We rent out heavy automated guided vehicles that move machines and steel stock through customers' halls, with new drivers and new floors every few weeks.
For our next series we need a drive wheel module: one wheel that both drives and steers, bolted under the vehicle.

1. It carries 4,000 kg on its wheel, standing and driving.
2. The vehicle's flat mounting face lies 400 mm above the floor. It takes 16 M10 screws on a 328 mm circle, and the vehicle's leads arrive at the middle of that circle.
3. At every steering angle the module stays inside a 680 mm circle, motors and cables included. Apart from the wheel, nothing hangs lower than 25 mm above the floor.
4. Loaded, it reaches 25 m/min. It pulls 6 kN at the floor on ramps, for up to four minutes in ten, and 12 kN for a few seconds over door sills.
5. It steers at least 100° each way at 30°/s or faster. It can also turn on the spot, loaded and standing, on dry concrete with friction up to 0.7.
6. The vehicle must know the steering angle at switch-on, without moving. A control fault must not let the module turn on until its cables tear.
7. Supply is a 48 V battery, with 24 V for control. When power fails, the wheel holds against 6 kN at the floor.
8. Floors are dusty and often wet. We expect 8,000 hours of driving before an overhaul.
9. One fitter changes a worn wheel at the customer's site in two hours, with the vehicle raised no more than 200 mm and the steering left in place.
10. The whole module weighs no more than 160 kg, so that our workshop hoists can handle it.
11. We need 200 a year, at a works cost below €6,000 each.

The designer's answer:

**What the wheel has to do**

1. *Loads.* The wheel carries 39.2 kN. With a 280 mm wheel, 6 kN of pull needs 840 N m and 12 kN needs 1,680 N m. Turning on the spot scrubs a tread about 160 mm wide. With a mean arm of about 43 mm, friction of 0.7 asks 0.7 × 39.2 kN × 43 mm, or about 1,180 N m.

**Fitting it under 400 mm**

2. *Height.* The stack is 280 mm of wheel, 45 mm for cables and their guard, 15 mm of deck under the bearing and 60 mm of slewing bearing: 400 mm. A 300 mm wheel would leave 25 mm. The traction cable hangs down to 22 mm and the guard takes 1.5 mm, so the tread would run about 1 mm below it; 280 mm it is.

3. *Traction motor on the wheel's axis, reducer inside the wheel.* A motor standing over the wheel would start above 280 mm. At 185 mm long it would end above 465 mm, through the mounting face. A reducer between motor and wheel would push the motor out by the gears' 93 mm, from 305 to about 398 mm, and sweep nearly 800 mm. With the gears in the hub, the motor's rear corner is 308 mm out and sweeps 615 mm.

4. *The steering motor rides along.* The toothed outer ring is fixed to the vehicle, and the pinion walks round it. A motor on the vehicle would need a second mounting there, which the brief doesn't offer.

**Carrying 4 t, yet letting the wheel drop out**

5. *Slewing bearing.* One row of 36 balls of 20 mm on a 276 mm circle takes load and tipping. At the peak pull of 14.7 kN, with rolling resistance not yet taken off, tipping is 14.7 kN × 366 mm = 5.4 kN m. Load and tipping then put about 4.6 kN on the worst ball, and the pull itself adds up to 2.5 kN: 7.1 kN, against about 23 kN static by ISO 76. Both rings are 42CrMo4 with hardened raceways.

6. *Deck and fork of S355 plate, screwed and dowelled.* A cast fork needs a pattern and the same machined faces, which 200 a year and the cost aim don't favour. The 19 mm side plates stand 104.5 mm from the steering axis, under the bearing's inner ring, so load goes nearly straight up. The deck is therefore only 15.9 mm thick; 30 mm would add about 15 kg and use up the whole mass limit.

7. *Open saddles.* A closed bore would mean taking the fork apart for each wheel. Each side plate has a 160 mm saddle, open below, so the load presses the axle home. Eight M10 screws a side hold it, and a shim picked from 0.3 to 1.21 mm fills the side gap.

8. *Wheel.* Cast polyurethane of 93 Shore A, 20 mm thick, is bonded to a cast iron core. Two 16022 bearings share the load at 19.6 kN each. With a 60 kN rating, (60/19.6)³ gives 28.7 million turns, or 12,800 h at 37.3 rpm in straight running.

**Driving**

9. *Ratio.* 25 m/min from a 2,250 rpm motor allows at most 79:1; 840 N m plus about 120 N m of rolling resistance, from 19 N m at 90 % efficiency, needs at least 56:1. Two planetary stages give 10.4 × 5.8 = 60.3:1.

10. *Torque.* The 48 V, 4.5 kW motor gives 19 × 60.3 × 0.9 = 1,030 N m in 40 % duty, 650 N m without pause and 2,060 N m at its current limit. At that limit each second-stage planet meets its ring gear with 2,060/(3 × 0.087) = 7.9 kN. The teeth are module 2, about 39 mm wide in mesh. Spring pins, not screw friction, carry the wheel's torque at the axle ends and the turning ring gear.

11. *Brake.* A 30 N m spring-applied brake in the motor holds 30 × 60.3/0.14 = 12.9 kN at the floor.

**Steering**

12. *Drive.* A 750 W servo, a bought 100:1 planetary gearbox and the 94:19 open stage give 495:1, 36°/s, 1,030 N m rated and 1,500 N m at peak. The 1,180 N m case loads the gearbox with about 250 N m, above its rated 220 but below its 330 N m peak.

13. *Pinion on its own bearings.* At 1,500 N m the tooth force is 1,500/0.188/cos 20° = 8.5 kN. Two needle bearings 24 mm apart take it, 19 kN on the upper one, rated 46 kN static. The gearbox shaft carries torque only.

14. *Angle and stops.* A second pinion drives an absolute multi-turn encoder. Travel is ±120°, limit switches trip at 121.5° and steel blocks meet at 127°.

**Cables**

15. Cables run under the deck in lined clips and rise through a 120 mm hole into the bearing's bore; the vehicle's leads take the twist. A sheet guard keeps them off the tread. The side plates' notches are 70 mm wide, to pass the 67 mm traction plug. Both clips on the traction cables lie outside the fork, within reach while the wheel is in.

**Making, at 200 a year**

- Deck, side plates, stops, guard: laser cut. Seats that must agree are milled in one set-up; the guard is bent.
- Slewing rings: flame cut and machined; the outer one is hobbed. Balls enter through a plugged radial hole.
- Axle halves, gear case, end plates, covers: turned, with spigots to centre them.
- Ring gears: turned from quenched and tempered tube, teeth broached, so they run straight out.
- Suns, planets, steering pinion: 16MnCr5, hobbed and case hardened, with run-outs where a hob or broach can't pass through.
- Planet pins: 100Cr6, hardened and ground as needle raceways.
- Core: sand cast, turned all over; the tread is poured on.
- Mesh covers: milled from 60 mm aluminium plate, hollowed from below.
- Bought: motors, steering gearbox, encoder, switches, bearings, seals, fasteners, plugs.

**Assembly and service**

1. Fill the slewing bearing with balls and spacers; pin its plug.
2. Build both gear stages into the axle, slide it into the wheel, press in the covers, add the end plates and fill with grease.
3. Screw the fork together, dowel on the deck, then fit stops, switches and slewing bearing.
4. Fit steering drive and encoder. Shift the bearing until both meshes have 0.2 mm backlash, then dowel it and screw on the mesh covers.
5. Fit the steering cables and guard. Lift in the wheel unit, shim and screw it, add the traction motor, and pass its cables up.

For a wheel change, unplug and free the traction cables, undo 16 screws and raise the vehicle. The axle flanges leave the saddles after 108 + 42 = 150 mm, and the unit rolls out with its motor, which turns along because the unplugged brake holds.

**Check against the brief**

- 4,000 kg: to be tested. The bearings are sized for it; deck, fork and screws still need a strength sum, and the tread, which may heat at full load and speed, its maker's load rating.
- Mounting: met; 16 M10 on 328 mm, 400 mm high.
- Swept circle: met, 615 mm.
- Floor clearance: met new, 32 mm under the axle flanges; tread wear and squash together may use 7 mm, so the squash must be measured to set a wear limit.
- Speed: met, 32.8 m/min.
- Pull: 6 kN to be tested; (1,030 − 120)/0.14 leaves 6.5 kN in 40 % duty, on an estimated rolling resistance and efficiency. If it falls short, the ratio must rise. The drive gives 12 kN, with 13.9 kN at peak, but that needs a grip of 12/39.2 = 0.31, to be tested on wet floors.
- Steering: met, ±120° at 36°/s. Turning on the spot at 0.7: to be tested. The 1,180 N m exceeds the rated torque, so the drive gives it in short bursts only, and the friction arm is an estimate. How often it may do so must be agreed with the gearbox's maker.
- Angle at switch-on: met, by the absolute encoder. End stops: to be tested for impact at full speed, once the blow on their screws and the gearbox is worked out.
- Supply and holding: met, 48/24 V and 12.9 kN.
- 8,000 h in dust and wet: to be tested. The wheel bearings reach 12,800 h by calculation in straight running, but side force in curves shortens that; gears, planet bearings and seals are unproven. The first two need a life sum, and the motors, encoder and plugs a protection class against dust and water.
- Wheel change: lift met at about 155 mm; two hours to be tested.
- Mass: estimated 146 kg, to be weighed.
- Cost: not costed; quotes must be set against the €6,000 before release. The plate fork, bought steering gearbox and drawn-cup needle bearings serve it.

Still open: the slewing teeth are bare outside the two mesh covers and need cleaning and grease, at intervals to be found in trials; the steering has no brake, so the buyer must be asked whether it may swing without power. Two shims must be picked by measurement.

**Fingers in the slewing teeth**

Whoever cleans or greases the open teeth can have a finger drawn in where a pinion meets the ring, if the steering starts. So a fixed aluminium cover sits over each mesh, the same piece for both pinions, held by two M5 screws from under the deck. It clears the ring's tips and collar by 2 mm.

Under the ring a gap of 9 mm stays open, and ISO 13857 asks for 80 mm behind a slot of that height. The cover's arms therefore follow the ring until their ends are 83 mm from where the teeth meet. Steering brings every tooth of the ring out from under the covers, so it can be cleaned and greased with them on. The steering must be switched off before anyone touches the teeth: they pass the arms' ends at 2 mm, and a fingertip in a tooth gap can still be pinched there. That hazard isn't closed: it needs a guard round the whole ring, or a lockable switch that the buyer would have to fit. Unscrewed, a cover slides outward past its pinion; for that it needs about 30 mm of room outside the 680 mm circle.

design.py (build123d, millimetres) builds the pieces and their assembly, and ends with product, the parts list, where each made piece names the folder of its shop programs. Its other words: bodies: what moves as one, the first standing still; joins: how the copies of a body hold; joints: a tree, each at 0 in the pose drawn; couples: gears, screws, belts and cables; cables: drawn only; order: each copy with the way it comes from, and how far; show: about six seconds of the product at work; stands: false if it is held, hung or bolted down; mounted: what a wall, door or bench holds; part_of: the larger machine; in_place: wound, tied or threaded where it sits; carries: the load of its use; yearly: how many are made in a year; spec: the ratings, loads, sizes and flows of such a product; turn: leaves its place by turning; drives: what moves each axis; tools: tool points with their payload; tolerances: datums, sizes and fits that matter, by piece. Part 1 of 4:

FILE: design.py
"""AGV steering drive wheel, 4 t: slewing ring, deck and fork, hub reducer, two servo drives."""

import math

from build123d import *


# Shop standards
UP = (Align.CENTER, Align.CENTER, Align.MIN)
DOWN = (Align.CENTER, Align.CENTER, Align.MAX)
EDGE, LEAD = 0.5, 1  # broken edge, lead-in chamfer
SLIP, WIDE_SLIP = 0.04, 0.1  # off a pilot's diameter, off a large one's
PRESS, SEAT = 0.05, 0.02  # grip on a planet pin, a wheel bearing or a hub cover; on a dowel or a needle cup
SNUG, BEDDED = 0.01, 0.03  # a small ball bearing: k5 in its turning ring; its standing ring slides in, on a retaining compound that lets go again
RELIEF = (0.2, 2, 0.6, 15)  # DIN 509 E, beside a ground shoulder: depth, width, corner radius, ramp angle
PRESSURE_ANGLE, HOB_NOSE = 20, 0.2
PITCH = {3: 0.5, 4: 0.7, 5: 0.8, 6: 1, 8: 1.25, 10: 1.5, 12: 1.75}
CLEARANCE = {3: 3.4, 5: 5.5, 6: 6.6, 8: 9, 10: 11, 12: 13.5}
COUNTERBORE = {6: 11, 8: 15, 10: 18, 12: 20}
COUNTERSINK = 18  # ISO 10642, M8
CAP_SCREW = {3: (5.5, 2.5), 5: (8.5, 4), 6: (10, 5), 8: (13, 6), 10: (16, 8), 12: (18, 10)}  # ISO 4762: head, key
LOW_HEAD = {12: (7, 8)}  # DIN 7984: height, key
KEYWAY = {5: (3, 2.3), 6: (3.5, 2.8)}  # DIN 6885: depth in shaft and hub

# Heights and axes
WHEEL_D, TREAD_W, TREAD_EDGE = 280, 170, 5
AXLE_Z = WHEEL_D / 2
DECK_Z, DECK_T = 325, 15.88
RING_SEAT_D, RING_SEAT = 280, 15  # a faced seat in the deck's top, and its height
SEAT_Z = DECK_Z + RING_SEAT
STEER_RANGE, STEER_STOP = 120, 127

# Gears: module, teeth, profile shift, backlash
SLEW_GEAR = (4, 94, 0, 0.1)
STEER_GEAR = (4, 19, 0.25, 0.15)
FEEDBACK_GEAR = (4, 20, 0, 0.15)
SUN1, PLANET1, RING1 = (1, 15, 0.3, 0.05), (1, 63, -0.3, 0.05), (1, 141, -0.3, -0.05)
SUN2, PLANET2, RING2 = (2, 15, 0.3, 0.06), (2, 36, -0.3, 0.06), (2, 87, -0.3, -0.1)
SPLINE = (*SUN2[:3], -0.04)  # the second sun's teeth, shortened
SPLINE_TIP, SPLINE_BORE, SPLINE_ROOT = 32.4, 28.6, 33
PLANETS = 3
GEARBOX_STAGES, GEARBOX_PLANETS = (5, 5, 4), (3, 3, 4)

# Slewing bearing
RING_H, RING_STEP = 50, 10
RING_Z = SEAT_Z + RING_STEP
SLEW_FACE, COLLAR_D = 40, 362
OUTER_BORE, INNER_D, INNER_BORE = 278, 274, 200
VEHICLE_PCD, VEHICLE_SCREWS, VEHICLE_THREAD = 328, 16, 18  # M10
INNER_PCD, INNER_SCREWS, INNER_SINK = 232, 8, 14  # M12 with low heads, whose counterbores end above the raceway
RING_DOWEL, RING_DOWEL_DEPTH, RING_DOWEL_ANGLES = 8, 14, (67.5, 247.5)
RACE_D, RACE_Z = 276, 26  # above the deck
BALL_D, BALLS, BALL_PITCH = 20, 36, 9.9  # the slack that is left lets the last ball in
RACE_ARC, RACE_PLAY = 10.5, 0.05  # gothic arch, four-point contact
RACE_BACK = (RACE_ARC - BALL_D / 2 - RACE_PLAY) / math.sqrt(2)  # from a ball's centre to a flank's, each way
SPACER_D, SPACER_L, SPACER_BORE = 17, 9, 10
PLUG_D, PLUG_ANGLE, PLUG_PIN, PLUG_PIN_R = 22, 112.5, 6, 115
PLUG_PULL = (6, 6)  # a thread to draw the plug by, and its depth
NIPPLE_ANGLES, NIPPLE_THREAD, NIPPLE_DEPTH, GREASE_WAY = (247.5, 292.5), 8, 8, 4
SEAL_GROOVE, SEAL_INSET, SEAL_REACH, SEAL_SQUEEZE = 3, 3, 9, 0.4

# Deck
DECK_D, DECK_HOLE, DECK_HOLE_EDGE, DECK_CORNER, DECK_BLEND = 424, 120, 2, 6, 8
EAR_BACK, ROUND_EAR_D = -112, 110
STEER_ANGLE, FEEDBACK_ANGLE = -45, -138.5
DECK_SCREWS_Y, DECK_DOWELS_Y, DECK_SINK = (-100, -50, 50, 100), (-75, 75), 11.5
STOP_R, STOP_W, STOP_T, STOP_SPAN, STOP_SCREWS, CAM_ANGLE = 165, 24, 7.94, 15, 21, 90
STOP_ANGLES = [CAM_ANGLE + side * (STEER_STOP + STOP_SPAN) for side in (-1, 1)]
SWITCH_D, SWITCH_L, SWITCH_GAP, SWITCH_LATE = 12, 45, 1.2, 1.5  # the limits trip so many degrees past the range
SWITCH_ANGLES = [CAM_ANGLE + side * (STEER_RANGE + STOP_SPAN / 2 + SWITCH_LATE) for side in (-1, 1)] + [CAM_ANGLE]  # two limits and home
CLIP_W, CLIP_T, CLIP_LINER, CLIP_LEGS, CLIP_TAIL = 12, 0.8, 1.5, 1.8, 6
POWER_CLIP, BIG_CLIP, SMALL_CLIP = (20, 15.5, 7.96, 299), (16, 14.5, 7, 294), (12, 13.5, 5.93, 289)  # bundle, its distance to the screw, the liner's straight run and arc
TRACTION_CLIPS = [(-150, -12, -1, POWER_CLIP), (-135, 16, 1, SMALL_CLIP)]  # x, y, the screw's side, size; outside the fork, where a key reaches them with the wheel in
STEERING_CLIPS = [(x, 0, 1, BIG_CLIP) for x in (140, 81)]  # outside the fork, and again beside the cable way
CLIPS = TRACTION_CLIPS + STEERING_CLIPS
GUARD_T, GUARD_BEND, GUARD_L, GUARD_HALF, GUARD_EDGE, GUARD_SCREWS, GUARD_HOLE = 1.52, 2, 188, 66, 86, (50, 78), 6  # between the cables and the tread
MESH_GAP, MESH_ROOM, MESH_WALL, MESH_RIM, MESH_ARM, MESH_CORNER = 2, 46, 4, 211, 106, 5  # a cover over each pinion's mesh; one shape fits both
MESH_H, MESH_ROOF, MESH_THREAD, MESH_SCREW = 57, 2.5, 11, (202.5, 28)  # M5, at that radius and so many degrees beside the pinion

# Fork; heights from the wheel's axis
FORK_IN, PLATE_T, PLATE_HALF, PLATE_KNEE, PLATE_TOE = 95, 19.05, 133, -18, (115, -42)
PLATE_TOP = DECK_Z - AXLE_Z
PLATE_MIDDLE = FORK_IN + PLATE_T / 2
NOTCH_W, NOTCH_H, NOTCH_R = 70, 35, 12  # the cables pass with their plugs on
POCKET_D, POCKET_DEPTH, PLATE_BORE = 218, 10, 160  # a saddle, open below: the wheel drops out with its axle and motor
FLANGE_PCD, FLANGE_SCREWS, FLANGE_STEP = 194, 8, 30  # M10, over the axis and beside it
PLATE_THREAD, PLATE_DOWEL, PLATE_DOWEL_DEPTH = 23, 10, 18
CROSS_H, CROSS_T, CROSS_TOP, CROSS_SCREWS, CROSS_THREAD = 50.8, 19.05, PLATE_TOP - 0.5, 28, 18
CROSS_DOWEL, CROSS_DOWEL_DEPTH = 8, 13
FORK_SHIM_T, FORK_SHIM_BORE, FORK_SHIM_END = 0.76, 161, -36  # picked from 0.3 to 1.21 to fill what is left beside the wheel unit
CROSS_Y, CROSS_Z = PLATE_HALF - CROSS_T / 2, CROSS_TOP - CROSS_H / 2

# Hub; places along the axis count from the wheel's middle
AXLE_END, JOURNAL_FOOT, FLANGE_OUT, FLANGE_IN = 93, 59, 57.5, 46.5
WHEEL_BEARING, WHEEL_SEAL = (110, 170, 19), (105, 120, 7)  # 16022, DIN 3760 AS
INPUT_BEARING, INPUT_SEAL = (40, 62, 12), (35, 52, 7)  # 61908, DIN 3760
WHEEL_RAMP, INPUT_RAMP = (5.5, 5), (3, 4)  # DIN 3760, lead-in for a seal's lip: off the diameter, length
CARRIER_BEARING = (50, 65, 7)  # 61810
NEEDLE1, NEEDLE2, NEEDLES, CUP_WALL = (20, 26, 20), (25, 32, 20), 26, 1  # HK2020, HK2520
SHIM1, SHIM2, CHEEK_SHIM = (20, 28, 1), (25, 35, 1), (50, 62, 1)  # DIN 988
BEARING_SHIM = (110, 140, JOURNAL_FOOT - FLANGE_OUT)  # DIN 988, picked from 1 to 2 to give the wheel 0.2 to 0.4 of end play
JOURNAL_D, JOURNAL_END, SHOULDER_D, AXLE_BORE, FAR_BORE = WHEEL_BEARING[0] - SLIP / 2, 79, 122, INPUT_BEARING[1] + BEDDED, 68
AXLE_PCD, AXLE_SCREWS, AXLE_THREAD = 86, 8, 19  # M10
SPRING_PIN, SPRING_PINS, SPRING_PIN_DEPTH = (8, 24, 1.5), 4, 13  # ISO 8752: diameter, length, wall; they carry the wheel's torque
END_PLATE_D, END_PLATE_SEAT, END_SPIGOT, END_SINK = 216, FORK_IN + POCKET_DEPTH, 85, 101.5
AXLE_PLATE_SEAT, AXLE_PLATE_FACE = END_PLATE_SEAT - FORK_SHIM_T, 114
RIM_RAMP = (9, 2.5)  # leads the wheel unit into the fork: off the diameter, length
MOTOR_FACE, MOTOR_RECESS, SEAL_SEAT, CIRCLIP_ROOM = 120, 113.5, 99, (51, 90)
INPUT_BACK = END_SPIGOT - 0.3  # the motor plate seats on the axle, not on the input bearing
INPUT_SEAT = INPUT_BACK - INPUT_BEARING[2]
CASE_D, CASE_SPIGOT, SPIGOT_L, CASE_BORE = 172, 148, 4, 142
CASE_FACE, CASE_FLOOR, CASE_BACK = -15.5, -8, 4
CASE_PCD, CASE_SCREWS, CASE_SINK, CASE_THREAD = 159, 12, 6.5, 12  # M6
RING1_RECESS = SPIGOT_L + 0.5
PLANET1_W, PLANET1_Z, CARRIER_Z, CARRIER_T, CARRIER_D = NEEDLE1[2], -41.2, -20, 10, 104
CHEEK_Z, CHEEK_T, CHEEK_HUB_L, CHEEK_BORE, CHEEK_ROOM = -42.4, 7, 2.5, 30, (110, 51)  # the first carrier is a cage: its cheek holds the pins' other ends
CAGE_WINDOW, CAGE_CORE, CAGE_SCREW_R, CAGE_THREAD = 67, 64, 42, 12  # M8
PIN1_END, PIN1_END_L, PIN1_SHOULDER = 16, 6.5, CHEEK_Z + 0.2
PLANET2_W, PLANET2_Z = 2 * NEEDLE2[2], 5.25
PIN2_END, PIN2_END_L, PIN2_HOLE_DEPTH, PIN2_SHOULDER = 20, 8.5, 9, CASE_BACK + 0.2
POST_D, POST_WINDOW, POST_CORE, POST_SCREW_R, POST_SPREAD, POST_THREAD = 166, 78, 76, 62, 10, 21  # M10
SUN2_FROM, SUN2_TO = -19.5, 46.1
SUN1_FROM, SUN1_TO, NECK = -47, -21, (2.2, 15, 2, 25)
SLEEVE_END, LAND_END, COLLAR_END, SLEEVE_TOP, INPUT_COLLAR = -110, -90.5, -66, -57.5, 46
KEYWAY_END, SLEEVE_FLOOR = -66, -61
PORT_D, PORT_PITCH, PORT_WASHER = 10, 1, (10.2, 14, 1)  # DIN 908 and DIN 7603, M10 x 1
PORT_FACE, PORT_R, PORT_ANGLES, PORT_WAY = 62, 23, (60, 300), 61  # filler with its breather, and level; both open between two planets
DRAIN_R, DRAIN_ANGLES, DRAIN_NOTCH, ACCESS_D = 94, (45, 225), (12.7, 10), 18  # their threads also jack the covers off
GREASE_HOLE = (64, 275)  # joins both stages' sumps: radius, angle
CORE_D, CORE_BORE, CORE_LAND, CORE_SHOULDER = 240, 216, 180, 6
COVER_PCD, COVER_SCREWS, COVER_SINK, CORE_THREAD = 196, 12, 13, 19  # M8
SCREW_SEAL = (8.7, 14, 1)  # under each cover screw, for its hole lies inside the O-ring
COVER_SCREW_Z = TREAD_W / 2 - COVER_SINK + SCREW_SEAL[2]
COVER_BOSS, COVER_END, COVER_SEAL_Z, END_PLAY = 150, 91, 80.5, 0.15
O_RING, O_GROOVE_D, O_GROOVE_Z, O_GROOVE_W = (211, 3), 211.2, 63, 4.15
SPIGOT_RING, SPIGOT_GROOVE_D, SPIGOT_GROOVE_Z, SPIGOT_GROOVE_W = (58, 2), 58.8, 87, 2.65  # between motor plate and axle
RING2_TEETH_TO, RING2_RELIEF = 46, 180

# Traction motor: 130 frame, pilot 110 x 6, M8 on 145, shaft 22 x 57
MOTOR_SQ, MOTOR_PILOT, MOTOR_PILOT_L, MOTOR_PCD, MOTOR_SHAFT, MOTOR_SHAFT_L = 130, 110, 6, 145, 22, 57
MOTOR_FLANGE, MOTOR_BODY, MOTOR_SHIELD, MOTOR_COVER = 10, 134, 146, 185
MOTOR_STACK, MOTOR_ROTOR = (-96, -16), 86
COVER_SQ, POWER_GLAND_Z, SIGNAL_GLAND_Z = 80, -120, -174
MOTOR_KEY, MOTOR_KEY_Z = (6, 25), 36
SHIELD_PCD, SHIELD_SINK = 122, 9  # the heads of its four M5 screws show in the corner channels

# Steering drive: gearbox pilot 60, six M6 and two dowels on 70, splined shaft; motor 80 frame, pilot 70, M5 on 90, shaft 19
GEARBOX_D, GEARBOX_PILOT, GEARBOX_PCD, GEARBOX_SHAFT_L = 80, 60, 70, 28
GEARBOX_HEAD, GEARBOX_SEAM, GEARBOX_RING, GEARBOX_NECK, GEARBOX_L = 17, 60, 79, 105, 125
GEARBOX_SHOULDER, PILOT_DEPTH, GEARBOX_SINK, GEARBOX_THREAD = 3, 3.5, 6.5, 16
GEARBOX_DOWEL, GEARBOX_DOWEL_DEPTH = (6, 40), 10
SHAFT_SPLINE, SHAFT_SPAN, SPLINE_ANGLE = (1.25, 18, 0.45, 0.03), (22.25, 24.75), 30  # DIN 5480 W25 x 1.25 x 18
PINION_SPLINE, PINION_SPAN = (*SHAFT_SPLINE[:3], -0.03), (22.5, 25)  # DIN 5480 N25 x 1.25 x 18
SERVO_SQ, SERVO_PILOT, SERVO_PCD, SERVO_SHAFT, SERVO_SHAFT_L = 80, 70, 90, 19, 35
SERVO_FLANGE, SERVO_BODY, SERVO_L, SERVO_KEY_Z, SERVO_GLANDS = 8, 70, 83, 20, ((2, -52), (17, -68))

# Steering pinion, on two needle bearings of its own; heights from the deck's underside
PINION_NEEDLE, PINION_NEEDLE_Z, PINION_SEAL = (35, 42, 20), (-3, 21), (35, 42, 4)  # HK3520 and their middles, sealing ring G
PINION_FLANGE, PINION_SPIGOT, PINION_SPIGOT_TOP, PINION_NECK = 17, 56, 18, 48
PINION_Z, PINION_FACE, PINION_HOLE = 36, 33, 20
PINION_FOOT, PINION_RAMP, PINION_WEB_T, PINION_CHIP_ROOM, END_THREAD = -13, (1.5, 2), 8, (26, 4), 20  # M8
PINION_WEB, PINION_TOP, NECK_TOP = GEARBOX_SHAFT_L - PINION_FLANGE, PINION_Z + PINION_FACE, PINION_Z - EDGE
SPLINE_END = PINION_WEB - PINION_CHIP_ROOM[1]

# Feedback unit; heights from the deck's underside
FEEDBACK_BEARING = (15, 32, 9)  # 6002
HOUSING_D, HOUSING_T, HOUSING_NOSE, HOUSING_H, HOUSING_LIP, HOUSING_SEAT, HOUSING_PCD = 76, 10, 48, 17, 28, -5, 62
FEEDBACK_COLLAR = HOUSING_SEAT + 2 * FEEDBACK_BEARING[2]
FEEDBACK_Z, FEEDBACK_HUB, FEEDBACK_HUB_L, FEEDBACK_FACE, FEEDBACK_BOSS = 18, 40, 14, 17, 58
FEEDBACK_SHAFT_TOP, FEEDBACK_KEY, FEEDBACK_KEY_Z = 41, (5, 16), 29
SET_SCREW_Z, SET_SCREW_L = 7, 8
STUB_D, STUB_FROM, STUB_END, STUB_FLAT, STUB_FLAT_L = 8, -8, -24, 3, 14
ENCODER_D, ENCODER_TOP, ENCODER_L = 44, -18, 25
ENCODER_HUB, ENCODER_HUB_L, ENCODER_SET_Z = 16, 18, -14  # an M4 set screw bears on the flat
ENCODER_RIB, ENCODER_RIB_ANGLE, ENCODER_FLUTE, ENCODER_GLAND_R = (10, 1.5), -108, (7, 24), 13  # rib: width, height; a flute on each side: diameter, angle
WING_T, WING_W, WING_ANGLE = 0.3, 10, 60  # the encoder's spring mount, M3

# Circlips: groove diameter, groove width, thickness, lug, back, plier hole, gap
INPUT_CLIP, FEEDBACK_CLIP = (37.5, 1.85, 1.75, 6, 4.4, 2.5, 5.6), (14.3, 1.1, 1, 3.6, 2.2, 1.7, 3.3)  # DIN 471
HOUSING_CLIP = (33.7, 1.3, 1.2, 5.4, 3.2, 2.5, 6.6)  # DIN 472


def polar(r, angle, centre=(0, 0)):
    return (centre[0] + r * math.cos(math.radians(angle)), centre[1] + r * math.sin(math.radians(angle)))


def spaced(count, start=0):
    return [start + 360 * k / count for k in range(count)]


def circle_of(pcd, count, start=0, centre=(0, 0)):
    return [polar(pcd / 2, angle, centre) for angle in spaced(count, start)]


def tip_d(gear):
    module, teeth, shift, _ = gear
    return module * (teeth + 2 + 2 * shift)


def root_d(gear):
    module, teeth, shift, _ = gear
    return module * (teeth - 2.5 + 2 * shift)


def ring_span(gear):
    """Bore and root diameter of a ring gear; its tips are shortened to clear the planets' root fillets."""
    module, teeth, shift, _ = gear
    return module * (teeth - 1.7 + 2 * shift), module * (teeth + 2.5 + 2 * shift)


def centres(a, b):
    return a[0] * ((a[1] + b[1]) / 2 + a[2] + b[2])


def meshed(mate, mate_turn, gear, toward, near=0):
    """The turn of a gear that stands toward that angle from its mate and meshes with it."""
    turn = toward + 180 + 180 / gear[1] + (toward - mate_turn) * mate[1] / gear[1]
    return turn + round((near - turn) * gear[1] / 360) * 360 / gear[1]


STEER_AT = polar(centres(SLEW_GEAR, STEER_GEAR), STEER_ANGLE)
FEEDBACK_AT = polar(centres(SLEW_GEAR, FEEDBACK_GEAR), FEEDBACK_ANGLE)
ORBIT1, ORBIT2 = centres(SUN1, PLANET1), centres(SUN2, PLANET2)
RING2_TURN = 180 / RING2[1]

# Hole patterns
VEHICLE_HOLES = circle_of(VEHICLE_PCD, VEHICLE_SCREWS)
INNER_HOLES = circle_of(INNER_PCD, INNER_SCREWS)
RING_DOWELS = [polar(INNER_PCD / 2, angle) for angle in RING_DOWEL_ANGLES]
DECK_SCREWS = [(side * PLATE_MIDDLE, y) for side in (-1, 1) for y in DECK_SCREWS_Y]
DECK_DOWELS = [(side * PLATE_MIDDLE, y) for side in (-1, 1) for y in DECK_DOWELS_Y]
GEARBOX_PINS = circle_of(GEARBOX_PCD, 2, STEER_ANGLE)  # about the gearbox's axis; no screw lies under the ring's teeth
GEARBOX_SCREWS = [polar(GEARBOX_PCD / 2, STEER_ANGLE + angle) for angle in spaced(8) if angle % 180]
GEARBOX_HOLES, GEARBOX_DOWELS = ([(STEER_AT[0] + x, STEER_AT[1] + y) for x, y in places] for places in (GEARBOX_SCREWS, GEARBOX_PINS))
WING_HOLES = circle_of(HOUSING_PCD, 2, WING_ANGLE)
HOUSING_HOLES = circle_of(HOUSING_PCD, 3, 90, FEEDBACK_AT)
CAM_HOLES, *STOP_PAIRS = [[polar(side * STOP_SCREWS / 2, angle + 90, polar(STOP_R, angle)) for side in (-1, 1)] for angle in (CAM_ANGLE, *STOP_ANGLES)]
STOP_HOLES = [hole for pair in STOP_PAIRS for hole in pair]
SWITCH_HOLES = [polar(STOP_R, angle) for angle in SWITCH_ANGLES]
CLIP_HOLES = [(x, y + side * size[1]) for x, y, side, size in CLIPS]
GUARD_HOLES = [(side * GUARD_SCREWS[0], end * GUARD_SCREWS[1]) for side in (-1, 1) for end in (-1, 1)]
MESH_THREADS, *MESH_PAIRS = [[polar(MESH_SCREW[0], angle + side * MESH_SCREW[1]) for side in (-1, 1)] for angle in (0, STEER_ANGLE, FEEDBACK_ANGLE)]
MESH_HOLES = [hole for pair in MESH_PAIRS for hole in pair]
FLANGE_HOLES = [polar(FLANGE_PCD / 2, 90 + (k - (FLANGE_SCREWS - 1) / 2) * FLANGE_STEP) for k in range(FLANGE_SCREWS)]
CROSS_HOLES = [(side * CROSS_Y, CROSS_Z + up * CROSS_SCREWS / 2) for side in (-1, 1) for up in (-1, 1)]
CROSS_DOWELS = [(side * CROSS_Y, CROSS_Z) for side in (-1, 1)]
AXLE_HOLES = circle_of(AXLE_PCD, AXLE_SCREWS, 22.5)
MOTOR_HOLES = circle_of(MOTOR_PCD, 4, 45)
SERVO_HOLES = circle_of(SERVO_PCD, 4, 45)
CASE_HOLES = circle_of(CASE_PCD, CASE_SCREWS, 15)
COVER_HOLES = circle_of(COVER_PCD, COVER_SCREWS)
AXLE_PINS, HUB_PINS = circle_of(AXLE_PCD, SPRING_PINS), circle_of(COVER_PCD, SPRING_PINS, 180 / COVER_SCREWS)
PIN1_HOLES, PIN2_HOLES = circle_of(2 * ORBIT1, PLANETS), circle_of(2 * ORBIT2, PLANETS)
CAGE_HOLES = circle_of(2 * CAGE_SCREW_R, PLANETS, 60)
PORT_HOLES, DRAIN_HOLES = [polar(PORT_R, angle) for angle in PORT_ANGLES], [polar(DRAIN_R, angle) for angle in DRAIN_ANGLES]
ACCESS_HOLES = [(0, -DRAIN_R)]  # to the drain plugs and the cover screws, as the wheel is turned
POST_HOLES = [polar(POST_SCREW_R, angle + side * POST_SPREAD) for angle in spaced(PLANETS, 60) for side in (-1, 1)]


def stepped(start, *steps, lead=EDGE, bore=False):
    """A turned contour as (diameter, z) from start upward; each step is (diameter, z of its end). Outer corners are chamfered by lead."""
    way, points = -1 if bore else 1, []
    for k, (d, end) in enumerate(steps):
        first = k == 0 or way * (d - steps[k - 1][0]) > 2 * lead
        last = k == len(steps) - 1 or way * (d - steps[k + 1][0]) > 2 * lead
        points += [(d - 2 * way * lead, start), (d, start + lead)] if first else [(d, start)]
        points += [(d, end - lead), (d - 2 * way * lead, end)] if last else [(d, end)]
        start = end
    return points


def ramped(contour, ramp, end):
    """That contour with a shallow lead-in in place of the chamfer at its start (end is 0) or at its end (-1)."""
    (d, _), (_, z), (off, length) = contour[-2 if end else 1], contour[end], ramp
    return [*contour[:-2], (d, z - length), (d - off, z)] if end else [(d - off, z), (d, z + length), *contour[2:]]


def half_section(outside, bore=None):
    bore = bore or [(0, outside[0][1]), (0, outside[-1][1])]
    return Face(Wire.make_polygon([(d / 2, 0, z) for d, z in outside + bore[::-1]]))


def tube(bore, d, start, end):
    return half_section([(d, start), (d, end)], [(bore, start), (bore, end)])


def flank(gear, inner, outer, pressure):
    """Radius and half tooth angle along an involute flank; a hobbed one starts with the fillet that the hob's corner leaves."""
    module, teeth, shift, backlash = gear
    alpha, pitch = math.radians(pressure), module * teeth / 2
    half = (module * (math.pi / 2 + 2 * shift * math.tan(alpha)) - backlash) / (2 * pitch) + math.tan(alpha) - alpha
    foot, root = inner / 2, []
    if inner == root_d(gear):
        nose = HOB_NOSE * module
        depth, corner = pitch - foot - nose, module * (math.pi / 4 - 1.25 * math.tan(alpha)) + backlash / 2 - nose * math.tan(math.pi / 4 - alpha / 2)
        for rolled in (share * depth / math.tan(alpha) for share in (0, 0.15, 0.35, 0.65, 1)):
            reach = 1 + nose / math.hypot(rolled, depth)
            along, out = reach * rolled, pitch - reach * depth
            root.append((math.hypot(along, out), math.pi / teeth - math.atan2(along, out) + (rolled - corner) / pitch))
        foot = root.pop()[0]
    radii = [foot + (outer / 2 - foot) * (k / 4) ** 1.4 for k in range(5)]
    rolls = [math.acos(min(1, pitch * math.cos(alpha) / r)) for r in radii]
    return [(r, math.degrees(angle)) for r, angle in root + [(r, half - math.tan(a) + a) for r, a in zip(radii, rolls)]]


def teeth_face(gear, inner=None, outer=None, turn=0, pressure=PRESSURE_ANGLE):
    """The face of a spur gear, or of the opening in a ring gear, with a tooth at turn."""
    side, step, edges = flank(gear, inner or root_d(gear), outer or tip_d(gear), pressure)[:: 2 if gear[1] > 60 else 1], 360 / gear[1], []
    (foot, wide), (tip, narrow) = side[0], side[-1]
    for angle in spaced(gear[1], turn):
        for way in (-1, 1):
            points = [polar(r, angle + way * half) for r, half in side]
            edges += [Edge.make_three_point_arc(*points[k : k + 3]) for k in range(0, len(points) - 1, 2)]
        edges.append(Edge.make_three_point_arc(*(polar(tip, angle + a) for a in (-narrow, 0, narrow))))
        edges.append(Edge.make_three_point_arc(*(polar(foot, angle + a) for a in (wide, step / 2, step - wide))))
    return Face(Wire(edges))


def race_points(side, count=2, inset=0):
    """Radius and height along a raceway, from edge to edge, or along a line inset from it; side is 1 in the outer ring and -1 in the inner."""
    arc = RACE_ARC - inset
    first, last = math.asin(RACE_BACK / arc), math.acos((RACE_BACK + 0.5) / RACE_ARC)
    angles = [first + (last - first) * k / count for k in range(count + 1)]
    upper = [(RACE_D / 2 + side * (arc * math.cos(a) - RACE_BACK), arc * math.sin(a) - RACE_BACK) for a in angles]
    return [(r, -z) for r, z in upper[:0:-1]] + upper


def race_section(side, height):
    points = [(r, 0, height + z) for r, z in race_points(side)]
    return Face(Wire([Edge.make_three_point_arc(*points[:3]), Edge.make_three_point_arc(*points[2:]), Edge.make_line(points[-1], points[0])]))


def drill_depth(size, thread):
    return thread + 3 * PITCH[size]


def tap_drill(size):
    return round(size - PITCH[size] + 0.01, 1)


def bored(places, z, contour, way=-1):
    """Holes that enter at z and run along way; contour is (diameter, depth) from the mouth inward."""
    tool = Solid.revolve(Face(Wire.make_polygon([(0, 0, 0), *[(d / 2, 0, way * depth) for d, depth in contour], (0, 0, way * contour[-1][1])][: len(contour) + 1 + bool(contour[-1][0])])), 360, Axis.Z)
    with Locations(*[(x, y, z) for x, y in places]):
        add(tool, mode=Mode.SUBTRACT)


def plain(d, depth):
    return [(d, 0), (d, depth)]


def blind(d, depth, drill, deep):
    return [(d, 0), (d, depth), (drill, depth), (drill, deep), (0, deep + 0.18 * drill)]


def tapped(size, thread):
    return blind(size, thread, tap_drill(size), drill_depth(size, thread))


def drilled(d, depth):
    return [*plain(d, depth), (0, depth + 0.18 * d)]


def dowelled(d, depth):
    return blind(d, depth, d - 0.2, depth + 1.5)


def jig_reamed(d, depth):
    return led_in([*plain(d, depth), (0, depth + 0.3 * d)])


def countersunk(depth):
    return led_in(plain(CLEARANCE[8], depth), (COUNTERSINK - CLEARANCE[8]) / 2)


def sunk(size, sink, depth):
    return [(COUNTERBORE[size], 0), (COUNTERBORE[size], sink), (CLEARANCE[size], sink), (CLEARANCE[size], depth)]


def led_in(contour, lead=EDGE):
    (d, _), *rest = contour
    return [(d + 2 * lead, 0), (d, lead), *rest]


def undercut(d, shoulder, way, sizes=RELIEF):
    """Takes a neck out of a seat of diameter d that runs from its shoulder along way: round corner, floor and ramp."""
    depth, width, corner, ramp = sizes
    floor, rise = d / 2 - depth, corner + 1
    outline = [(floor, 0), (floor, width - depth / math.tan(math.radians(ramp))), (floor + rise, width + (rise - depth) / math.tan(math.radians(ramp))), (floor + rise, 0)]
    section = Face(Wire.make_polygon([(r, 0, shoulder + way * z) for r, z in outline]))
    revolve(section.fillet_2d(corner, section.vertices().sort_by_distance((floor, 0, shoulder))[:1]), Axis.Z, mode=Mode.SUBTRACT)


def windows(orbit, width, start, end):
    """Windows for the planets, which leave three posts."""
    with BuildSketch(mode=Mode.PRIVATE) as slot:
        SlotCenterToCenter(width, width)
    for angle in spaced(PLANETS):
        extrude(Rot(0, 0, angle) * Pos(orbit + width / 2, 0, start) * slot.sketch, end - start, dir=(0, 0, 1), mode=Mode.SUBTRACT)


def keyseat(shaft, key, z):
    """A round-ended seat in a shaft along z, open toward +x."""
    with Locations(Plane((shaft / 2 - KEYWAY[key[0]][0], 0, z), (0, 0, 1), (1, 0, 0))):
        add(Solid.extrude(Face(Wire([Edge.make_line(*pair) for pair in key_sides(key)] + [Edge.make_three_point_arc(*arc) for arc in key_ends(key)])), (0, 0, key[0])), mode=Mode.SUBTRACT)


def key_sides(key):
    half, reach = key[0] / 2, (key[1] - key[0]) / 2
    return [((-reach, side * half), (reach, side * half)) for side in (-1, 1)]


def key_ends(key):
    half, reach = key[0] / 2, (key[1] - key[0]) / 2
    return [((end * reach, -half), (end * (reach + half), 0), (end * reach, half)) for end in (-1, 1)]


def keyway(bore, width, start, end):
    with Locations((0, 0, start)):
        Box(bore / 2 + KEYWAY[width][1], width, end - start, align=(Align.MIN, Align.CENTER, Align.MIN), mode=Mode.SUBTRACT)


def radial(angle, r, z):
    """A frame on a radius, with its z outward."""
    return Plane((*polar(r, angle), z), (0, 0, 1), (*polar(1, angle), 0))


# Slewing bearing
OUTER_RACE_Z, OUTER_SEAL_Z = RACE_Z - RING_STEP, RING_H - SEAL_INSET - SEAL_GROOVE
INNER_RING_OUTSIDE, INNER_RING_BORE = stepped(0, (INNER_D, RING_H)), stepped(0, (INNER_BORE, RING_H), bore=True)
CAM_THREAD = 10.5


def make_outer_ring():
    with BuildPart() as ring:
        extrude(teeth_face(SLEW_GEAR), SLEW_FACE, dir=(0, 0, 1))
        Cylinder(COLLAR_D / 2, RING_H, align=UP)
        chamfer(ring.edges().group_by(Axis.Z)[-1], LEAD)
        bored([(0, 0)], RING_H, led_in(plain(OUTER_BORE, RING_H)))
        revolve(race_section(1, OUTER_RACE_Z), Axis.Z, mode=Mode.SUBTRACT)
        revolve(tube(INNER_D, OUTER_BORE + 2 * SEAL_GROOVE, OUTER_SEAL_Z, OUTER_SEAL_Z + SEAL_GROOVE), Axis.Z, mode=Mode.SUBTRACT)
        bored(VEHICLE_HOLES, RING_H, led_in(tapped(10, VEHICLE_THREAD), LEAD))
        bored(CAM_HOLES, 0, tapped(8, CAM_THREAD), way=1)
    return ring.part


def make_inner_ring():
    with BuildPart() as ring:
        revolve(half_section(INNER_RING_OUTSIDE, INNER_RING_BORE), Axis.Z)
        revolve(race_section(-1, RACE_Z), Axis.Z, mode=Mode.SUBTRACT)
        revolve(tube(INNER_D - 2 * SEAL_GROOVE, OUTER_BORE, SEAL_INSET, SEAL_INSET + SEAL_GROOVE), Axis.Z, mode=Mode.SUBTRACT)
        bored(INNER_HOLES, RING_H, sunk(12, INNER_SINK, RING_H))
        bored(RING_DOWELS, 0, led_in(dowelled(RING_DOWEL, RING_DOWEL_DEPTH)), way=1)
        bored([polar(PLUG_PIN_R, PLUG_ANGLE)], RING_H, plain(PLUG_PIN, RING_H))  # through, to drive the pin out
        with Locations(radial(PLUG_ANGLE, INNER_BORE / 2 - 2, RACE_Z)):  # the balls go in here
            Cylinder(PLUG_D / 2, RING_H, align=UP, mode=Mode.SUBTRACT)
        with Locations(*[radial(angle, INNER_BORE / 2, RACE_Z) for angle in NIPPLE_ANGLES]):  # M8 x 1
            bored([(0, 0)], -1, blind(NIPPLE_THREAD, NIPPLE_DEPTH + 1, NIPPLE_THREAD - 1, NIPPLE_DEPTH + 4), way=1)
            Cylinder(GREASE_WAY / 2, RING_H, align=UP, mode=Mode.SUBTRACT)
    return ring.part


PLUG_FOOT, PLUG_L, PLUG_RELIEF = INNER_BORE / 2 + 1, 35, 0.15
PLUG_OUTSIDE = stepped(0, (PLUG_D - SLIP, PLUG_L))


def make_filling_plug():
    ring_axis = Plane((0, 0, -PLUG_FOOT - PLUG_RELIEF), (0, 0, 1), (1, 0, 0))
    with BuildPart() as plug:
        revolve(half_section(PLUG_OUTSIDE), Axis.Z)
        add(ring_axis * Solid.revolve(race_section(-1, 0).rotate(Axis.Z, -10), 20, Axis.Z), mode=Mode.SUBTRACT)  # the raceway, relieved
        with Locations((0, 0, PLUG_PIN_R - PLUG_FOOT)):
            Cylinder(PLUG_PIN / 2, 2 * PLUG_D, rotation=(0, 90, 0), mode=Mode.SUBTRACT)
        bored([(0, 0)], 0, tapped(*PLUG_PULL), way=1)
    return plug.part


SPACER_ORBIT = RACE_D / 2 * math.cos(math.radians(BALL_PITCH / 2))
SPACER_SEAT = RACE_D / 2 * math.sin(math.radians(BALL_PITCH / 2))


def make_ball_spacer():
    draft = SPACER_L * math.tan(math.radians(1))
    with BuildPart() as spacer:
        revolve(half_section([(SPACER_D - draft, -SPACER_L / 2), (SPACER_D, 0), (SPACER_D - draft, SPACER_L / 2)], [(SPACER_BORE + draft, -SPACER_L / 2), (SPACER_BORE, 0), (SPACER_BORE + draft, SPACER_L / 2)]), Axis.Z)
        with Locations((0, 0, -SPACER_SEAT), (0, 0, SPACER_SEAT)):
            Sphere(BALL_D / 2 + 0.08, mode=Mode.SUBTRACT)
    return spacer.part


def make_lip_strip(face, side):
    """A seal whose foot is squeezed into a groove of that face. Its lip is drawn bent onto the other ring, at z = 0; free, it stands 1 further."""
    foot, top = RING_STEP - SEAL_INSET - SEAL_GROOVE - SEAL_SQUEEZE / 2, RING_STEP - SEAL_INSET + SEAL_SQUEEZE / 2
    outline = [(-SEAL_GROOVE, foot), (1, foot), (SEAL_REACH - 2.5, 0), (SEAL_REACH, 0), (SEAL_REACH, 0.8), (1.5, top), (-SEAL_GROOVE, top)]
    with BuildPart() as strip:
        with BuildSketch(Plane.XZ):
            Polygon(*[(face / 2 + side * reach, z) for reach, z in outline][::side], align=None)
        revolve(axis=Axis.Z)
    return strip.part


# Deck and fork
def deck_outline():
    with BuildSketch() as outline:
        Circle(DECK_D / 2)
        Polygon((0, -DECK_D / 2), (DECK_D / 2, -DECK_D / 2), (DECK_D / 2, EAR_BACK), (0, EAR_BACK), align=None)
        with Locations(FEEDBACK_AT):
            Circle(ROUND_EAR_D / 2)
        fillet(outline.vertices().group_by(Axis.X)[-1].filter_by_position(Axis.Y, -DECK_D, EAR_BACK + 1), DECK_CORNER)
        fillet([v for v in outline.vertices() if abs(Vector(v).length - DECK_D / 2) < 0.01 and abs(v.X) > 1 and v.Y < -1], DECK_BLEND)
    return outline.sketch


def make_deck():
    with BuildPart() as deck:
        extrude(deck_outline(), DECK_T)
        bored([(0, 0)], DECK_T, plain(RING_SEAT_D, DECK_T - RING_SEAT))
        bored([(0, 0)], RING_SEAT, stepped(0, (DECK_HOLE, RING_SEAT), lead=DECK_HOLE_EDGE, bore=True))  # cable way
        bored(INNER_HOLES, DECK_T, plain(12, DECK_T))
        bored(RING_DOWELS, 0, led_in(plain(RING_DOWEL, RING_SEAT)), way=1)
        bored(DECK_SCREWS, DECK_T, sunk(10, DECK_SINK, DECK_T))
        bored(DECK_DOWELS, 0, led_in(plain(PLATE_DOWEL, DECK_T)), way=1)
        bored([STEER_AT], 0, led_in(plain(PINION_SPIGOT, DECK_T)), way=1)
        bored(GEARBOX_DOWELS, 0, led_in(plain(GEARBOX_DOWEL[0], DECK_T)), way=1)
        bored(GEARBOX_HOLES, DECK_T, sunk(6, GEARBOX_SINK, DECK_T))
        bored([FEEDBACK_AT], 0, led_in(plain(HOUSING_NOSE, DECK_T)), way=1)
        bored(HOUSING_HOLES, DECK_T, plain(5, DECK_T))
        bored(STOP_HOLES, DECK_T, plain(8, DECK_T))
        bored(SWITCH_HOLES, DECK_T, plain(SWITCH_D, DECK_T))  # M12 x 1
        bored(CLIP_HOLES + GUARD_HOLES, DECK_T, plain(5, DECK_T))
        bored(MESH_HOLES, DECK_T, plain(CLEARANCE[5], DECK_T))
    return deck.part


def side_plate_outline(stock=0):
    """The stock lies on the top edge and in the saddle."""
    side = [PLATE_TOE, (PLATE_HALF, PLATE_KNEE), (PLATE_HALF, PLATE_TOP + stock)]
    with BuildSketch() as outline:
        Polygon(*side, *[(-x, y) for x, y in side[::-1]], align=None)
        with Locations((0, -PLATE_BORE / 2)):
            SlotCenterToCenter(PLATE_BORE, PLATE_BORE - 2 * stock, rotation=90, mode=Mode.SUBTRACT)
        with Locations((0, PLATE_TOP)):
            RectangleRounded(NOTCH_W, 2 * NOTCH_H, NOTCH_R, mode=Mode.SUBTRACT)
    return outline.sketch


def make_side_plate():
    with BuildPart() as plate:
        extrude(side_plate_outline(), PLATE_T, dir=(0, 0, 1))
        with BuildSketch(), Locations((0, -POCKET_D / 2)):
            SlotCenterToCenter(POCKET_D, POCKET_D, rotation=90)
        extrude(amount=POCKET_DEPTH, mode=Mode.SUBTRACT)
        floor = plate.edges().filter_by_position(Axis.Z, POCKET_DEPTH - EDGE / 2, POCKET_DEPTH + EDGE / 2)
        chamfer([edge for edge in floor if edge.bounding_box().max.X < PLATE_BORE / 2 + EDGE and edge.bounding_box().min.X > -PLATE_BORE / 2 - EDGE], EDGE)
        bored(FLANGE_HOLES + CROSS_HOLES, PLATE_T, plain(CLEARANCE[10], PLATE_T))
        bored(CROSS_DOWELS, 0, led_in(dowelled(CROSS_DOWEL, CROSS_DOWEL_DEPTH)), way=1)
        with Locations(Plane((0, PLATE_TOP, PLATE_T / 2), (1, 0, 0), (0, 1, 0))):
            bored([(y, 0) for y in DECK_SCREWS_Y], 0, tapped(10, PLATE_THREAD))
            bored([(y, 0) for y in DECK_DOWELS_Y], 0, jig_reamed(PLATE_DOWEL, PLATE_DOWEL_DEPTH))
    return plate.part


def make_cross_member():
    with BuildPart() as member:
        Box(2 * FORK_IN, CROSS_H, CROSS_T)
        with Locations(*[Plane((side * FORK_IN, 0, 0), (0, 1, 0), (side, 0, 0)) for side in (-1, 1)]):
            bored([(up * CROSS_SCREWS / 2, 0) for up in (-1, 1)], 0, tapped(10, CROSS_THREAD))
            bored([(0, 0)], 0, jig_reamed(CROSS_DOWEL, CROSS_DOWEL_DEPTH))
    return member.part


def fork_shim_outline():
    with BuildSketch() as outline:
        Circle(END_PLATE_D / 2)
        with Locations((0, -FORK_SHIM_BORE / 2)):
            SlotCenterToCenter(FORK_SHIM_BORE, FORK_SHIM_BORE, rotation=90, mode=Mode.SUBTRACT)
        with Locations((0, FORK_SHIM_END)):
            Rectangle(END_PLATE_D, END_PLATE_D, align=(Align.CENTER, Align.MAX), mode=Mode.SUBTRACT)
        fillet(outline.vertices().group_by(Axis.Y)[0], 3)
    return outline.sketch


def make_fork_shim():
    with BuildPart() as shim:
        extrude(fork_shim_outline(), FORK_SHIM_T, dir=(0, 0, 1))
        bored(FLANGE_HOLES, FORK_SHIM_T, plain(CLEARANCE[10], FORK_SHIM_T))
    return shim.part


def make_cable_guard():  # a tray whose floor is level with the side plates' notches
    web, flange, floor = GUARD_HALF + GUARD_T / 2, -GUARD_T / 2, -NOTCH_H - GUARD_T / 2
    half = [(web, floor), (web, flange), (GUARD_EDGE, flange)]
    with BuildPart() as guard:
        with BuildLine(Plane.YZ) as path:
            FilletPolyline(*[(-y, z) for y, z in half[::-1]], *half, radius=GUARD_BEND + GUARD_T / 2)
        with BuildSketch(Plane((0, -GUARD_EDGE, flange), (1, 0, 0), (0, 1, 0))):
            Rectangle(GUARD_L, GUARD_T)
        sweep(path=path.line)
        bored(GUARD_HOLES, 0, plain(GUARD_HOLE, GUARD_T))
    return guard.part


MESH_REACH = centres(SLEW_GEAR, FEEDBACK_GEAR)  # the steering pinion stands 1 nearer


def mesh_cover_outline():
    """Drawn about the ring's axis, with the pinion toward +x."""
    with BuildSketch() as outline:
        Circle(MESH_RIM)
        Rectangle(DECK_D, 2 * MESH_ARM, align=(Align.MIN, Align.CENTER), mode=Mode.INTERSECT)
        with Locations((MESH_REACH / 2, 0)):
            SlotCenterToCenter(MESH_REACH, 2 * (MESH_ROOM + MESH_WALL))
        Circle(COLLAR_D / 2 + MESH_GAP, mode=Mode.SUBTRACT)
        fillet([v for v in outline.vertices() if abs(v.Y) > MESH_ROOM + MESH_WALL - 0.01 and v.X < MESH_RIM], MESH_CORNER)
    return outline.sketch


def make_mesh_cover():  # its room is open toward the ring, so that it slides off past the pinion
    with BuildPart() as cover:
        extrude(mesh_cover_outline(), MESH_H)
        with BuildSketch():
            Circle(tip_d(SLEW_GEAR) / 2 + MESH_GAP)
            with Locations((MESH_REACH / 2, 0)):
                SlotCenterToCenter(MESH_REACH, 2 * MESH_ROOM)
        extrude(amount=MESH_H - MESH_ROOF, mode=Mode.SUBTRACT)
        bored(MESH_THREADS, 0, tapped(5, MESH_THREAD), way=1)
    return cover.part


def stop_outline():
    slope = math.tan(math.radians(STOP_SPAN / 2))
    with BuildSketch() as outline:
        Polygon(*[(out * STOP_W / 2, side * (STOP_R + out * STOP_W / 2) * slope) for out, side in ((-1, -1), (1, -1), (1, 1), (-1, 1))], align=None)
        fillet(outline.vertices(), 2)
    return outline.sketch


def make_stop_block():
    with BuildPart() as block:
        extrude(stop_outline(), STOP_T)
        bored([(0, side * STOP_SCREWS / 2) for side in (-1, 1)], STOP_T, countersunk(STOP_T))
    return block.part


# Steering and feedback
FEEDBACK_L = FEEDBACK_HUB_L + FEEDBACK_FACE + 1
PINION_OUTSIDE = ramped(stepped(PINION_FOOT, (PINION_NEEDLE[0], PINION_Z), (tip_d(STEER_GEAR), PINION_TOP)), PINION_RAMP, 0)
PINION_BORE = stepped(PINION_FOOT, (PINION_SPAN[0], PINION_WEB), (CLEARANCE[8], PINION_WEB + PINION_WEB_T), (PINION_HOLE, PINION_TOP), bore=True)
FEEDBACK_OUTSIDE = stepped(0, (FEEDBACK_HUB, FEEDBACK_HUB_L), (tip_d(FEEDBACK_GEAR), FEEDBACK_L - 1), (FEEDBACK_BOSS, FEEDBACK_L))
FEEDBACK_BORE = stepped(0, (FEEDBACK_BEARING[0], FEEDBACK_L), bore=True)


def cut_teeth(gear, start, end):
    """The gaps of a spur gear, as the hob takes them out of its blank."""
    blank = Face(Wire.make_circle(tip_d(gear) / 2 + 2), [teeth_face(gear, outer=tip_d(gear) + 0.1).outer_wire()])
    extrude(Pos(0, 0, start) * blank, end - start, dir=(0, 0, 1), mode=Mode.SUBTRACT)


def pinion_spline():
    return teeth_face(PINION_SPLINE, PINION_SPAN[0] - 0.1, PINION_SPAN[1], pressure=SPLINE_ANGLE)


def make_steering_pinion():
    with BuildPart() as pinion:
        revolve(half_section(PINION_OUTSIDE, PINION_BORE), Axis.Z)
        undercut(PINION_NEEDLE[0], PINION_Z, -1)
        cut_teeth(STEER_GEAR, PINION_Z, PINION_TOP)
        revolve(tube(0, PINION_CHIP_ROOM[0], SPLINE_END, PINION_WEB), Axis.Z, mode=Mode.SUBTRACT)  # run-out for the broach
        extrude(Pos(0, 0, PINION_FOOT) * pinion_spline(), SPLINE_END - PINION_FOOT, dir=(0, 0, 1), mode=Mode.SUBTRACT)
    return pinion.part


def make_feedback_pinion():
    with BuildPart() as pinion:
        revolve(half_section(FEEDBACK_OUTSIDE, FEEDBACK_BORE), Axis.Z)
        cut_teeth(FEEDBACK_GEAR, FEEDBACK_HUB_L, FEEDBACK_L)
        keyway(FEEDBACK_BEARING[0], FEEDBACK_KEY[0], 0, FEEDBACK_L)
        with Locations(radial(0, 0, SET_SCREW_Z)):  # M6 set screw on the key
            Cylinder(3, FEEDBACK_HUB, align=UP, mode=Mode.SUBTRACT)
    return pinion.part


PINION_HOUSING_OUTSIDE = stepped(-PINION_FLANGE, (GEARBOX_D, 0), (PINION_SPIGOT - SLIP / 2, PINION_SPIGOT_TOP), (PINION_NECK, NECK_TOP))
PINION_HOUSING_BORE = stepped(-PINION_FLANGE, (GEARBOX_PILOT, PILOT_DEPTH - PINION_FLANGE), (PINION_NEEDLE[1] - SEAT, NECK_TOP), bore=True)


def make_pinion_housing():
    with BuildPart() as housing:
        revolve(half_section(PINION_HOUSING_OUTSIDE, PINION_HOUSING_BORE), Axis.Z)
        bored(GEARBOX_SCREWS, 0, plain(CLEARANCE[6], PINION_FLANGE))
        bored(GEARBOX_PINS, -PINION_FLANGE, led_in(plain(GEARBOX_DOWEL[0], PINION_FLANGE)), way=1)
    return housing.part


FEEDBACK_SHAFT_OUTSIDE = stepped(STUB_END, (STUB_D - SLIP, STUB_FROM), (FEEDBACK_BEARING[0] + SNUG, FEEDBACK_COLLAR), (19, FEEDBACK_Z), (FEEDBACK_BEARING[0] - SLIP, FEEDBACK_SHAFT_TOP))


def make_feedback_shaft():
    with BuildPart() as shaft:
        revolve(half_section(FEEDBACK_SHAFT_OUTSIDE), Axis.Z)
        revolve(tube(FEEDBACK_CLIP[0], 19, HOUSING_SEAT - FEEDBACK_CLIP[1], HOUSING_SEAT), Axis.Z, mode=Mode.SUBTRACT)
        keyseat(FEEDBACK_BEARING[0], FEEDBACK_KEY, FEEDBACK_KEY_Z)
        with Locations((STUB_FLAT, 0, STUB_END)):  # for the encoder's set screw
            Box(STUB_D, STUB_D, STUB_FLAT_L, align=(Align.MIN, Align.CENTER, Align.MIN), mode=Mode.SUBTRACT)
    return shaft.part


HOUSING_OUTSIDE = stepped(-HOUSING_T, (HOUSING_D, 0), (HOUSING_NOSE - SLIP, HOUSING_H))
HOUSING_BORE = stepped(-HOUSING_T, (HOUSING_LIP, HOUSING_SEAT), (FEEDBACK_BEARING[1] + BEDDED, HOUSING_H), bore=True)


def make_feedback_housing():
    with BuildPart() as housing:
        revolve(half_section(HOUSING_OUTSIDE, HOUSING_BORE), Axis.Z)
        revolve(tube(HOUSING_LIP, HOUSING_CLIP[0], FEEDBACK_COLLAR, FEEDBACK_COLLAR + HOUSING_CLIP[1]), Axis.Z, mode=Mode.SUBTRACT)
        bored(circle_of(HOUSING_PCD, 3, 90), 0, plain(CLEARANCE[5], HOUSING_T))
        bored(WING_HOLES, 0, plain(3, HOUSING_T))
    return housing.part


# Fixed axle; its pieces stand at their places along z, and those on the motor's side are turned over
def end_plate_outside(bore, seat, face):
    return [*ramped(stepped(END_SPIGOT, (bore - SLIP, AXLE_END), (END_PLATE_D, seat)), RIM_RAMP, -1), (PLATE_BORE - WIDE_SLIP, seat), *stepped(seat, (PLATE_BORE - WIDE_SLIP, face))[2:]]


MOTOR_PLATE_OUTSIDE = end_plate_outside(AXLE_BORE, END_PLATE_SEAT, MOTOR_FACE)
MOTOR_PLATE_BORE = stepped(END_SPIGOT, CIRCLIP_ROOM, (INPUT_SEAL[1] - 4, SEAL_SEAT), (INPUT_SEAL[1], MOTOR_RECESS), (MOTOR_PILOT, MOTOR_FACE), bore=True)
AXLE_PLATE_OUTSIDE = end_plate_outside(FAR_BORE, AXLE_PLATE_SEAT, AXLE_PLATE_FACE)
AXLE_PLATE_BORE = stepped(END_SPIGOT, (PORT_WAY, AXLE_PLATE_FACE), bore=True)


def make_end_plate(outside, bore, seat, motor_holes):
    face = outside[-1][1]
    with BuildPart() as plate:
        revolve(half_section(outside, bore), Axis.Z)
        bored(AXLE_HOLES, face, sunk(10, face - END_SINK, face - AXLE_END))
        bored(AXLE_PINS, face, plain(SPRING_PIN[0], face - AXLE_END))
        bored(FLANGE_HOLES, seat, plain(10, seat - AXLE_END))
        bored(ACCESS_HOLES, seat, plain(ACCESS_D, seat - AXLE_END))
        if motor_holes:
            bored(motor_holes, face, plain(8, face - AXLE_END))
            revolve(tube(SPIGOT_GROOVE_D, AXLE_BORE, SPIGOT_GROOVE_Z, SPIGOT_GROOVE_Z + SPIGOT_GROOVE_W), Axis.Z, mode=Mode.SUBTRACT)
    return plate.part


def make_motor_plate():
    return make_end_plate(MOTOR_PLATE_OUTSIDE, MOTOR_PLATE_BORE, END_PLATE_SEAT, MOTOR_HOLES)


def make_axle_plate():
    return make_end_plate(AXLE_PLATE_OUTSIDE, AXLE_PLATE_BORE, AXLE_PLATE_SEAT, [])


def floored(mouth, d, floor):
    """The contour of a flat-bottomed bore, from its lower end upward."""
    lead = math.copysign(EDGE, floor - mouth)
    return [(d + 2 * EDGE, mouth), (d, mouth + lead), (d, floor), (0, floor)][:: 1 if floor > mouth else -1]


JOURNAL = [(JOURNAL_D, JOURNAL_END), (WHEEL_SEAL[0], AXLE_END)]  # the bearing passes clear over the seal's land
INPUT_AXLE_OUTSIDE = ramped(stepped(FLANGE_IN - SPIGOT_L, (CASE_SPIGOT - SLIP, FLANGE_IN), (CASE_D, FLANGE_OUT), (SHOULDER_D, JOURNAL_FOOT), *JOURNAL), WHEEL_RAMP, -1)
INPUT_AXLE_BORE = stepped(FLANGE_IN - SPIGOT_L, CHEEK_ROOM, (AXLE_BORE - 6, INPUT_SEAT), (AXLE_BORE, AXLE_END), bore=True)
CARRIER_AXLE_OUTSIDE = ramped(stepped(CASE_BACK, (POST_D, FLANGE_OUT), *JOURNAL), WHEEL_RAMP, -1)

CARRIER_AXLE_BORE = floored(CASE_BACK, POST_CORE, FLANGE_IN) + floored(AXLE_END, FAR_BORE, PORT_FACE)


def make_input_axle():
    with BuildPart() as axle:
        revolve(half_section(INPUT_AXLE_OUTSIDE, INPUT_AXLE_BORE), Axis.Z)
        undercut(WHEEL_SEAL[0], JOURNAL_END, 1)
        undercut(WHEEL_BEARING[0], JOURNAL_FOOT, 1)
        bored(AXLE_HOLES, AXLE_END, tapped(10, AXLE_THREAD))
        bored(AXLE_PINS, AXLE_END, drilled(SPRING_PIN[0], SPRING_PIN_DEPTH))
        bored(CASE_HOLES, FLANGE_OUT, sunk(6, CASE_SINK, FLANGE_OUT - FLANGE_IN))
    return axle.part


def make_carrier_axle():
    with BuildPart() as axle:
        revolve(half_section(CARRIER_AXLE_OUTSIDE, CARRIER_AXLE_BORE), Axis.Z)
        undercut(WHEEL_SEAL[0], JOURNAL_END, 1)
        undercut(WHEEL_BEARING[0], FLANGE_OUT, 1)
        windows(ORBIT2, POST_WINDOW, CASE_BACK, FLANGE_IN)
        bored(PIN2_HOLES, FLANGE_IN, led_in(plain(PIN2_END, PIN2_HOLE_DEPTH)), way=1)
        bored(POST_HOLES, CASE_BACK, tapped(10, POST_THREAD), way=1)
        bored(AXLE_HOLES, AXLE_END, tapped(10, AXLE_THREAD))
        bored(AXLE_PINS, AXLE_END, drilled(SPRING_PIN[0], SPRING_PIN_DEPTH))
        bored(PORT_HOLES, PORT_FACE, plain(PORT_D, PORT_FACE - FLANGE_IN))
    return axle.part


CARRIER_SEAT = CASE_FLOOR + CARRIER_BEARING[2]
GEAR_CASE_OUTSIDE = stepped(CASE_FACE - SPIGOT_L, (CASE_SPIGOT - SLIP, CASE_FACE), (CASE_D, CASE_BACK))
GEAR_CASE_BORE = stepped(CASE_FACE - SPIGOT_L, (CASE_BORE, CASE_FLOOR), (CARRIER_BEARING[1] + BEDDED, CARRIER_SEAT), (CARRIER_BEARING[1] - 4, CASE_BACK), bore=True)


def make_gear_case():
    with BuildPart() as case:
        revolve(half_section(GEAR_CASE_OUTSIDE, GEAR_CASE_BORE), Axis.Z)
        bored(PIN2_HOLES, CASE_BACK, led_in(plain(PIN2_END, CASE_BACK - CASE_FLOOR)))
        bored([*POST_HOLES, polar(*GREASE_HOLE)], CASE_BACK, plain(CLEARANCE[10], CASE_BACK - CASE_FLOOR))
        bored(CASE_HOLES, CASE_FACE, tapped(6, CASE_THREAD), way=1)
    return case.part


# Hub reducer
FIXED_RING_OUTSIDE = stepped(-FLANGE_IN, (CASE_D, CASE_FACE))
FIXED_RING_BORE = stepped(-FLANGE_IN, (CASE_SPIGOT, RING1_RECESS - FLANGE_IN), (ring_span(RING1)[0], CASE_FACE - RING1_RECESS), (CASE_SPIGOT, CASE_FACE), bore=True)
HUB_RING_OUTSIDE = stepped(CORE_SHOULDER, (CORE_BORE - WIDE_SLIP, JOURNAL_FOOT), lead=LEAD)
HUB_RING_BORE = stepped(CORE_SHOULDER, (ring_span(RING2)[0], RING2_TEETH_TO), (RING2_RELIEF, JOURNAL_FOOT), bore=True)


def make_ring_gear(outside, bore, gear, turn, *patterns):
    start, end = outside[0][1], outside[-1][1]
    with BuildPart() as ring:
        revolve(half_section(outside, bore), Axis.Z)
        extrude(Pos(0, 0, start) * teeth_face(gear, ring_span(gear)[0] - 0.1, ring_span(gear)[1], turn), end - start, dir=(0, 0, 1), mode=Mode.SUBTRACT)
        for holes, d in patterns:
            bored(holes, end, plain(d, end - start))
    return ring.part


def make_fixed_ring_gear():
    return make_ring_gear(FIXED_RING_OUTSIDE, FIXED_RING_BORE, RING1, 0, (CASE_HOLES, CLEARANCE[6]))


def make_hub_ring_gear():
    blank = make_ring_gear(HUB_RING_OUTSIDE, HUB_RING_BORE, RING2, RING2_TURN, (COVER_HOLES, CLEARANCE[8]), (HUB_PINS, SPRING_PIN[0]))
    width, depth = DRAIN_NOTCH
    with BuildPart() as ring:
        add(blank)
        with BuildSketch(Plane.XY.offset(JOURNAL_FOOT)):  # the way to the cover's drain holes
            SlotCenterToCenter(2 * DRAIN_R, width, rotation=DRAIN_ANGLES[0])
        extrude(amount=-depth, mode=Mode.SUBTRACT)
    return ring.part


INPUT_JOURNAL = INPUT_BEARING[0] + SNUG  # the bearing and its circlip pass clear over the seal's land
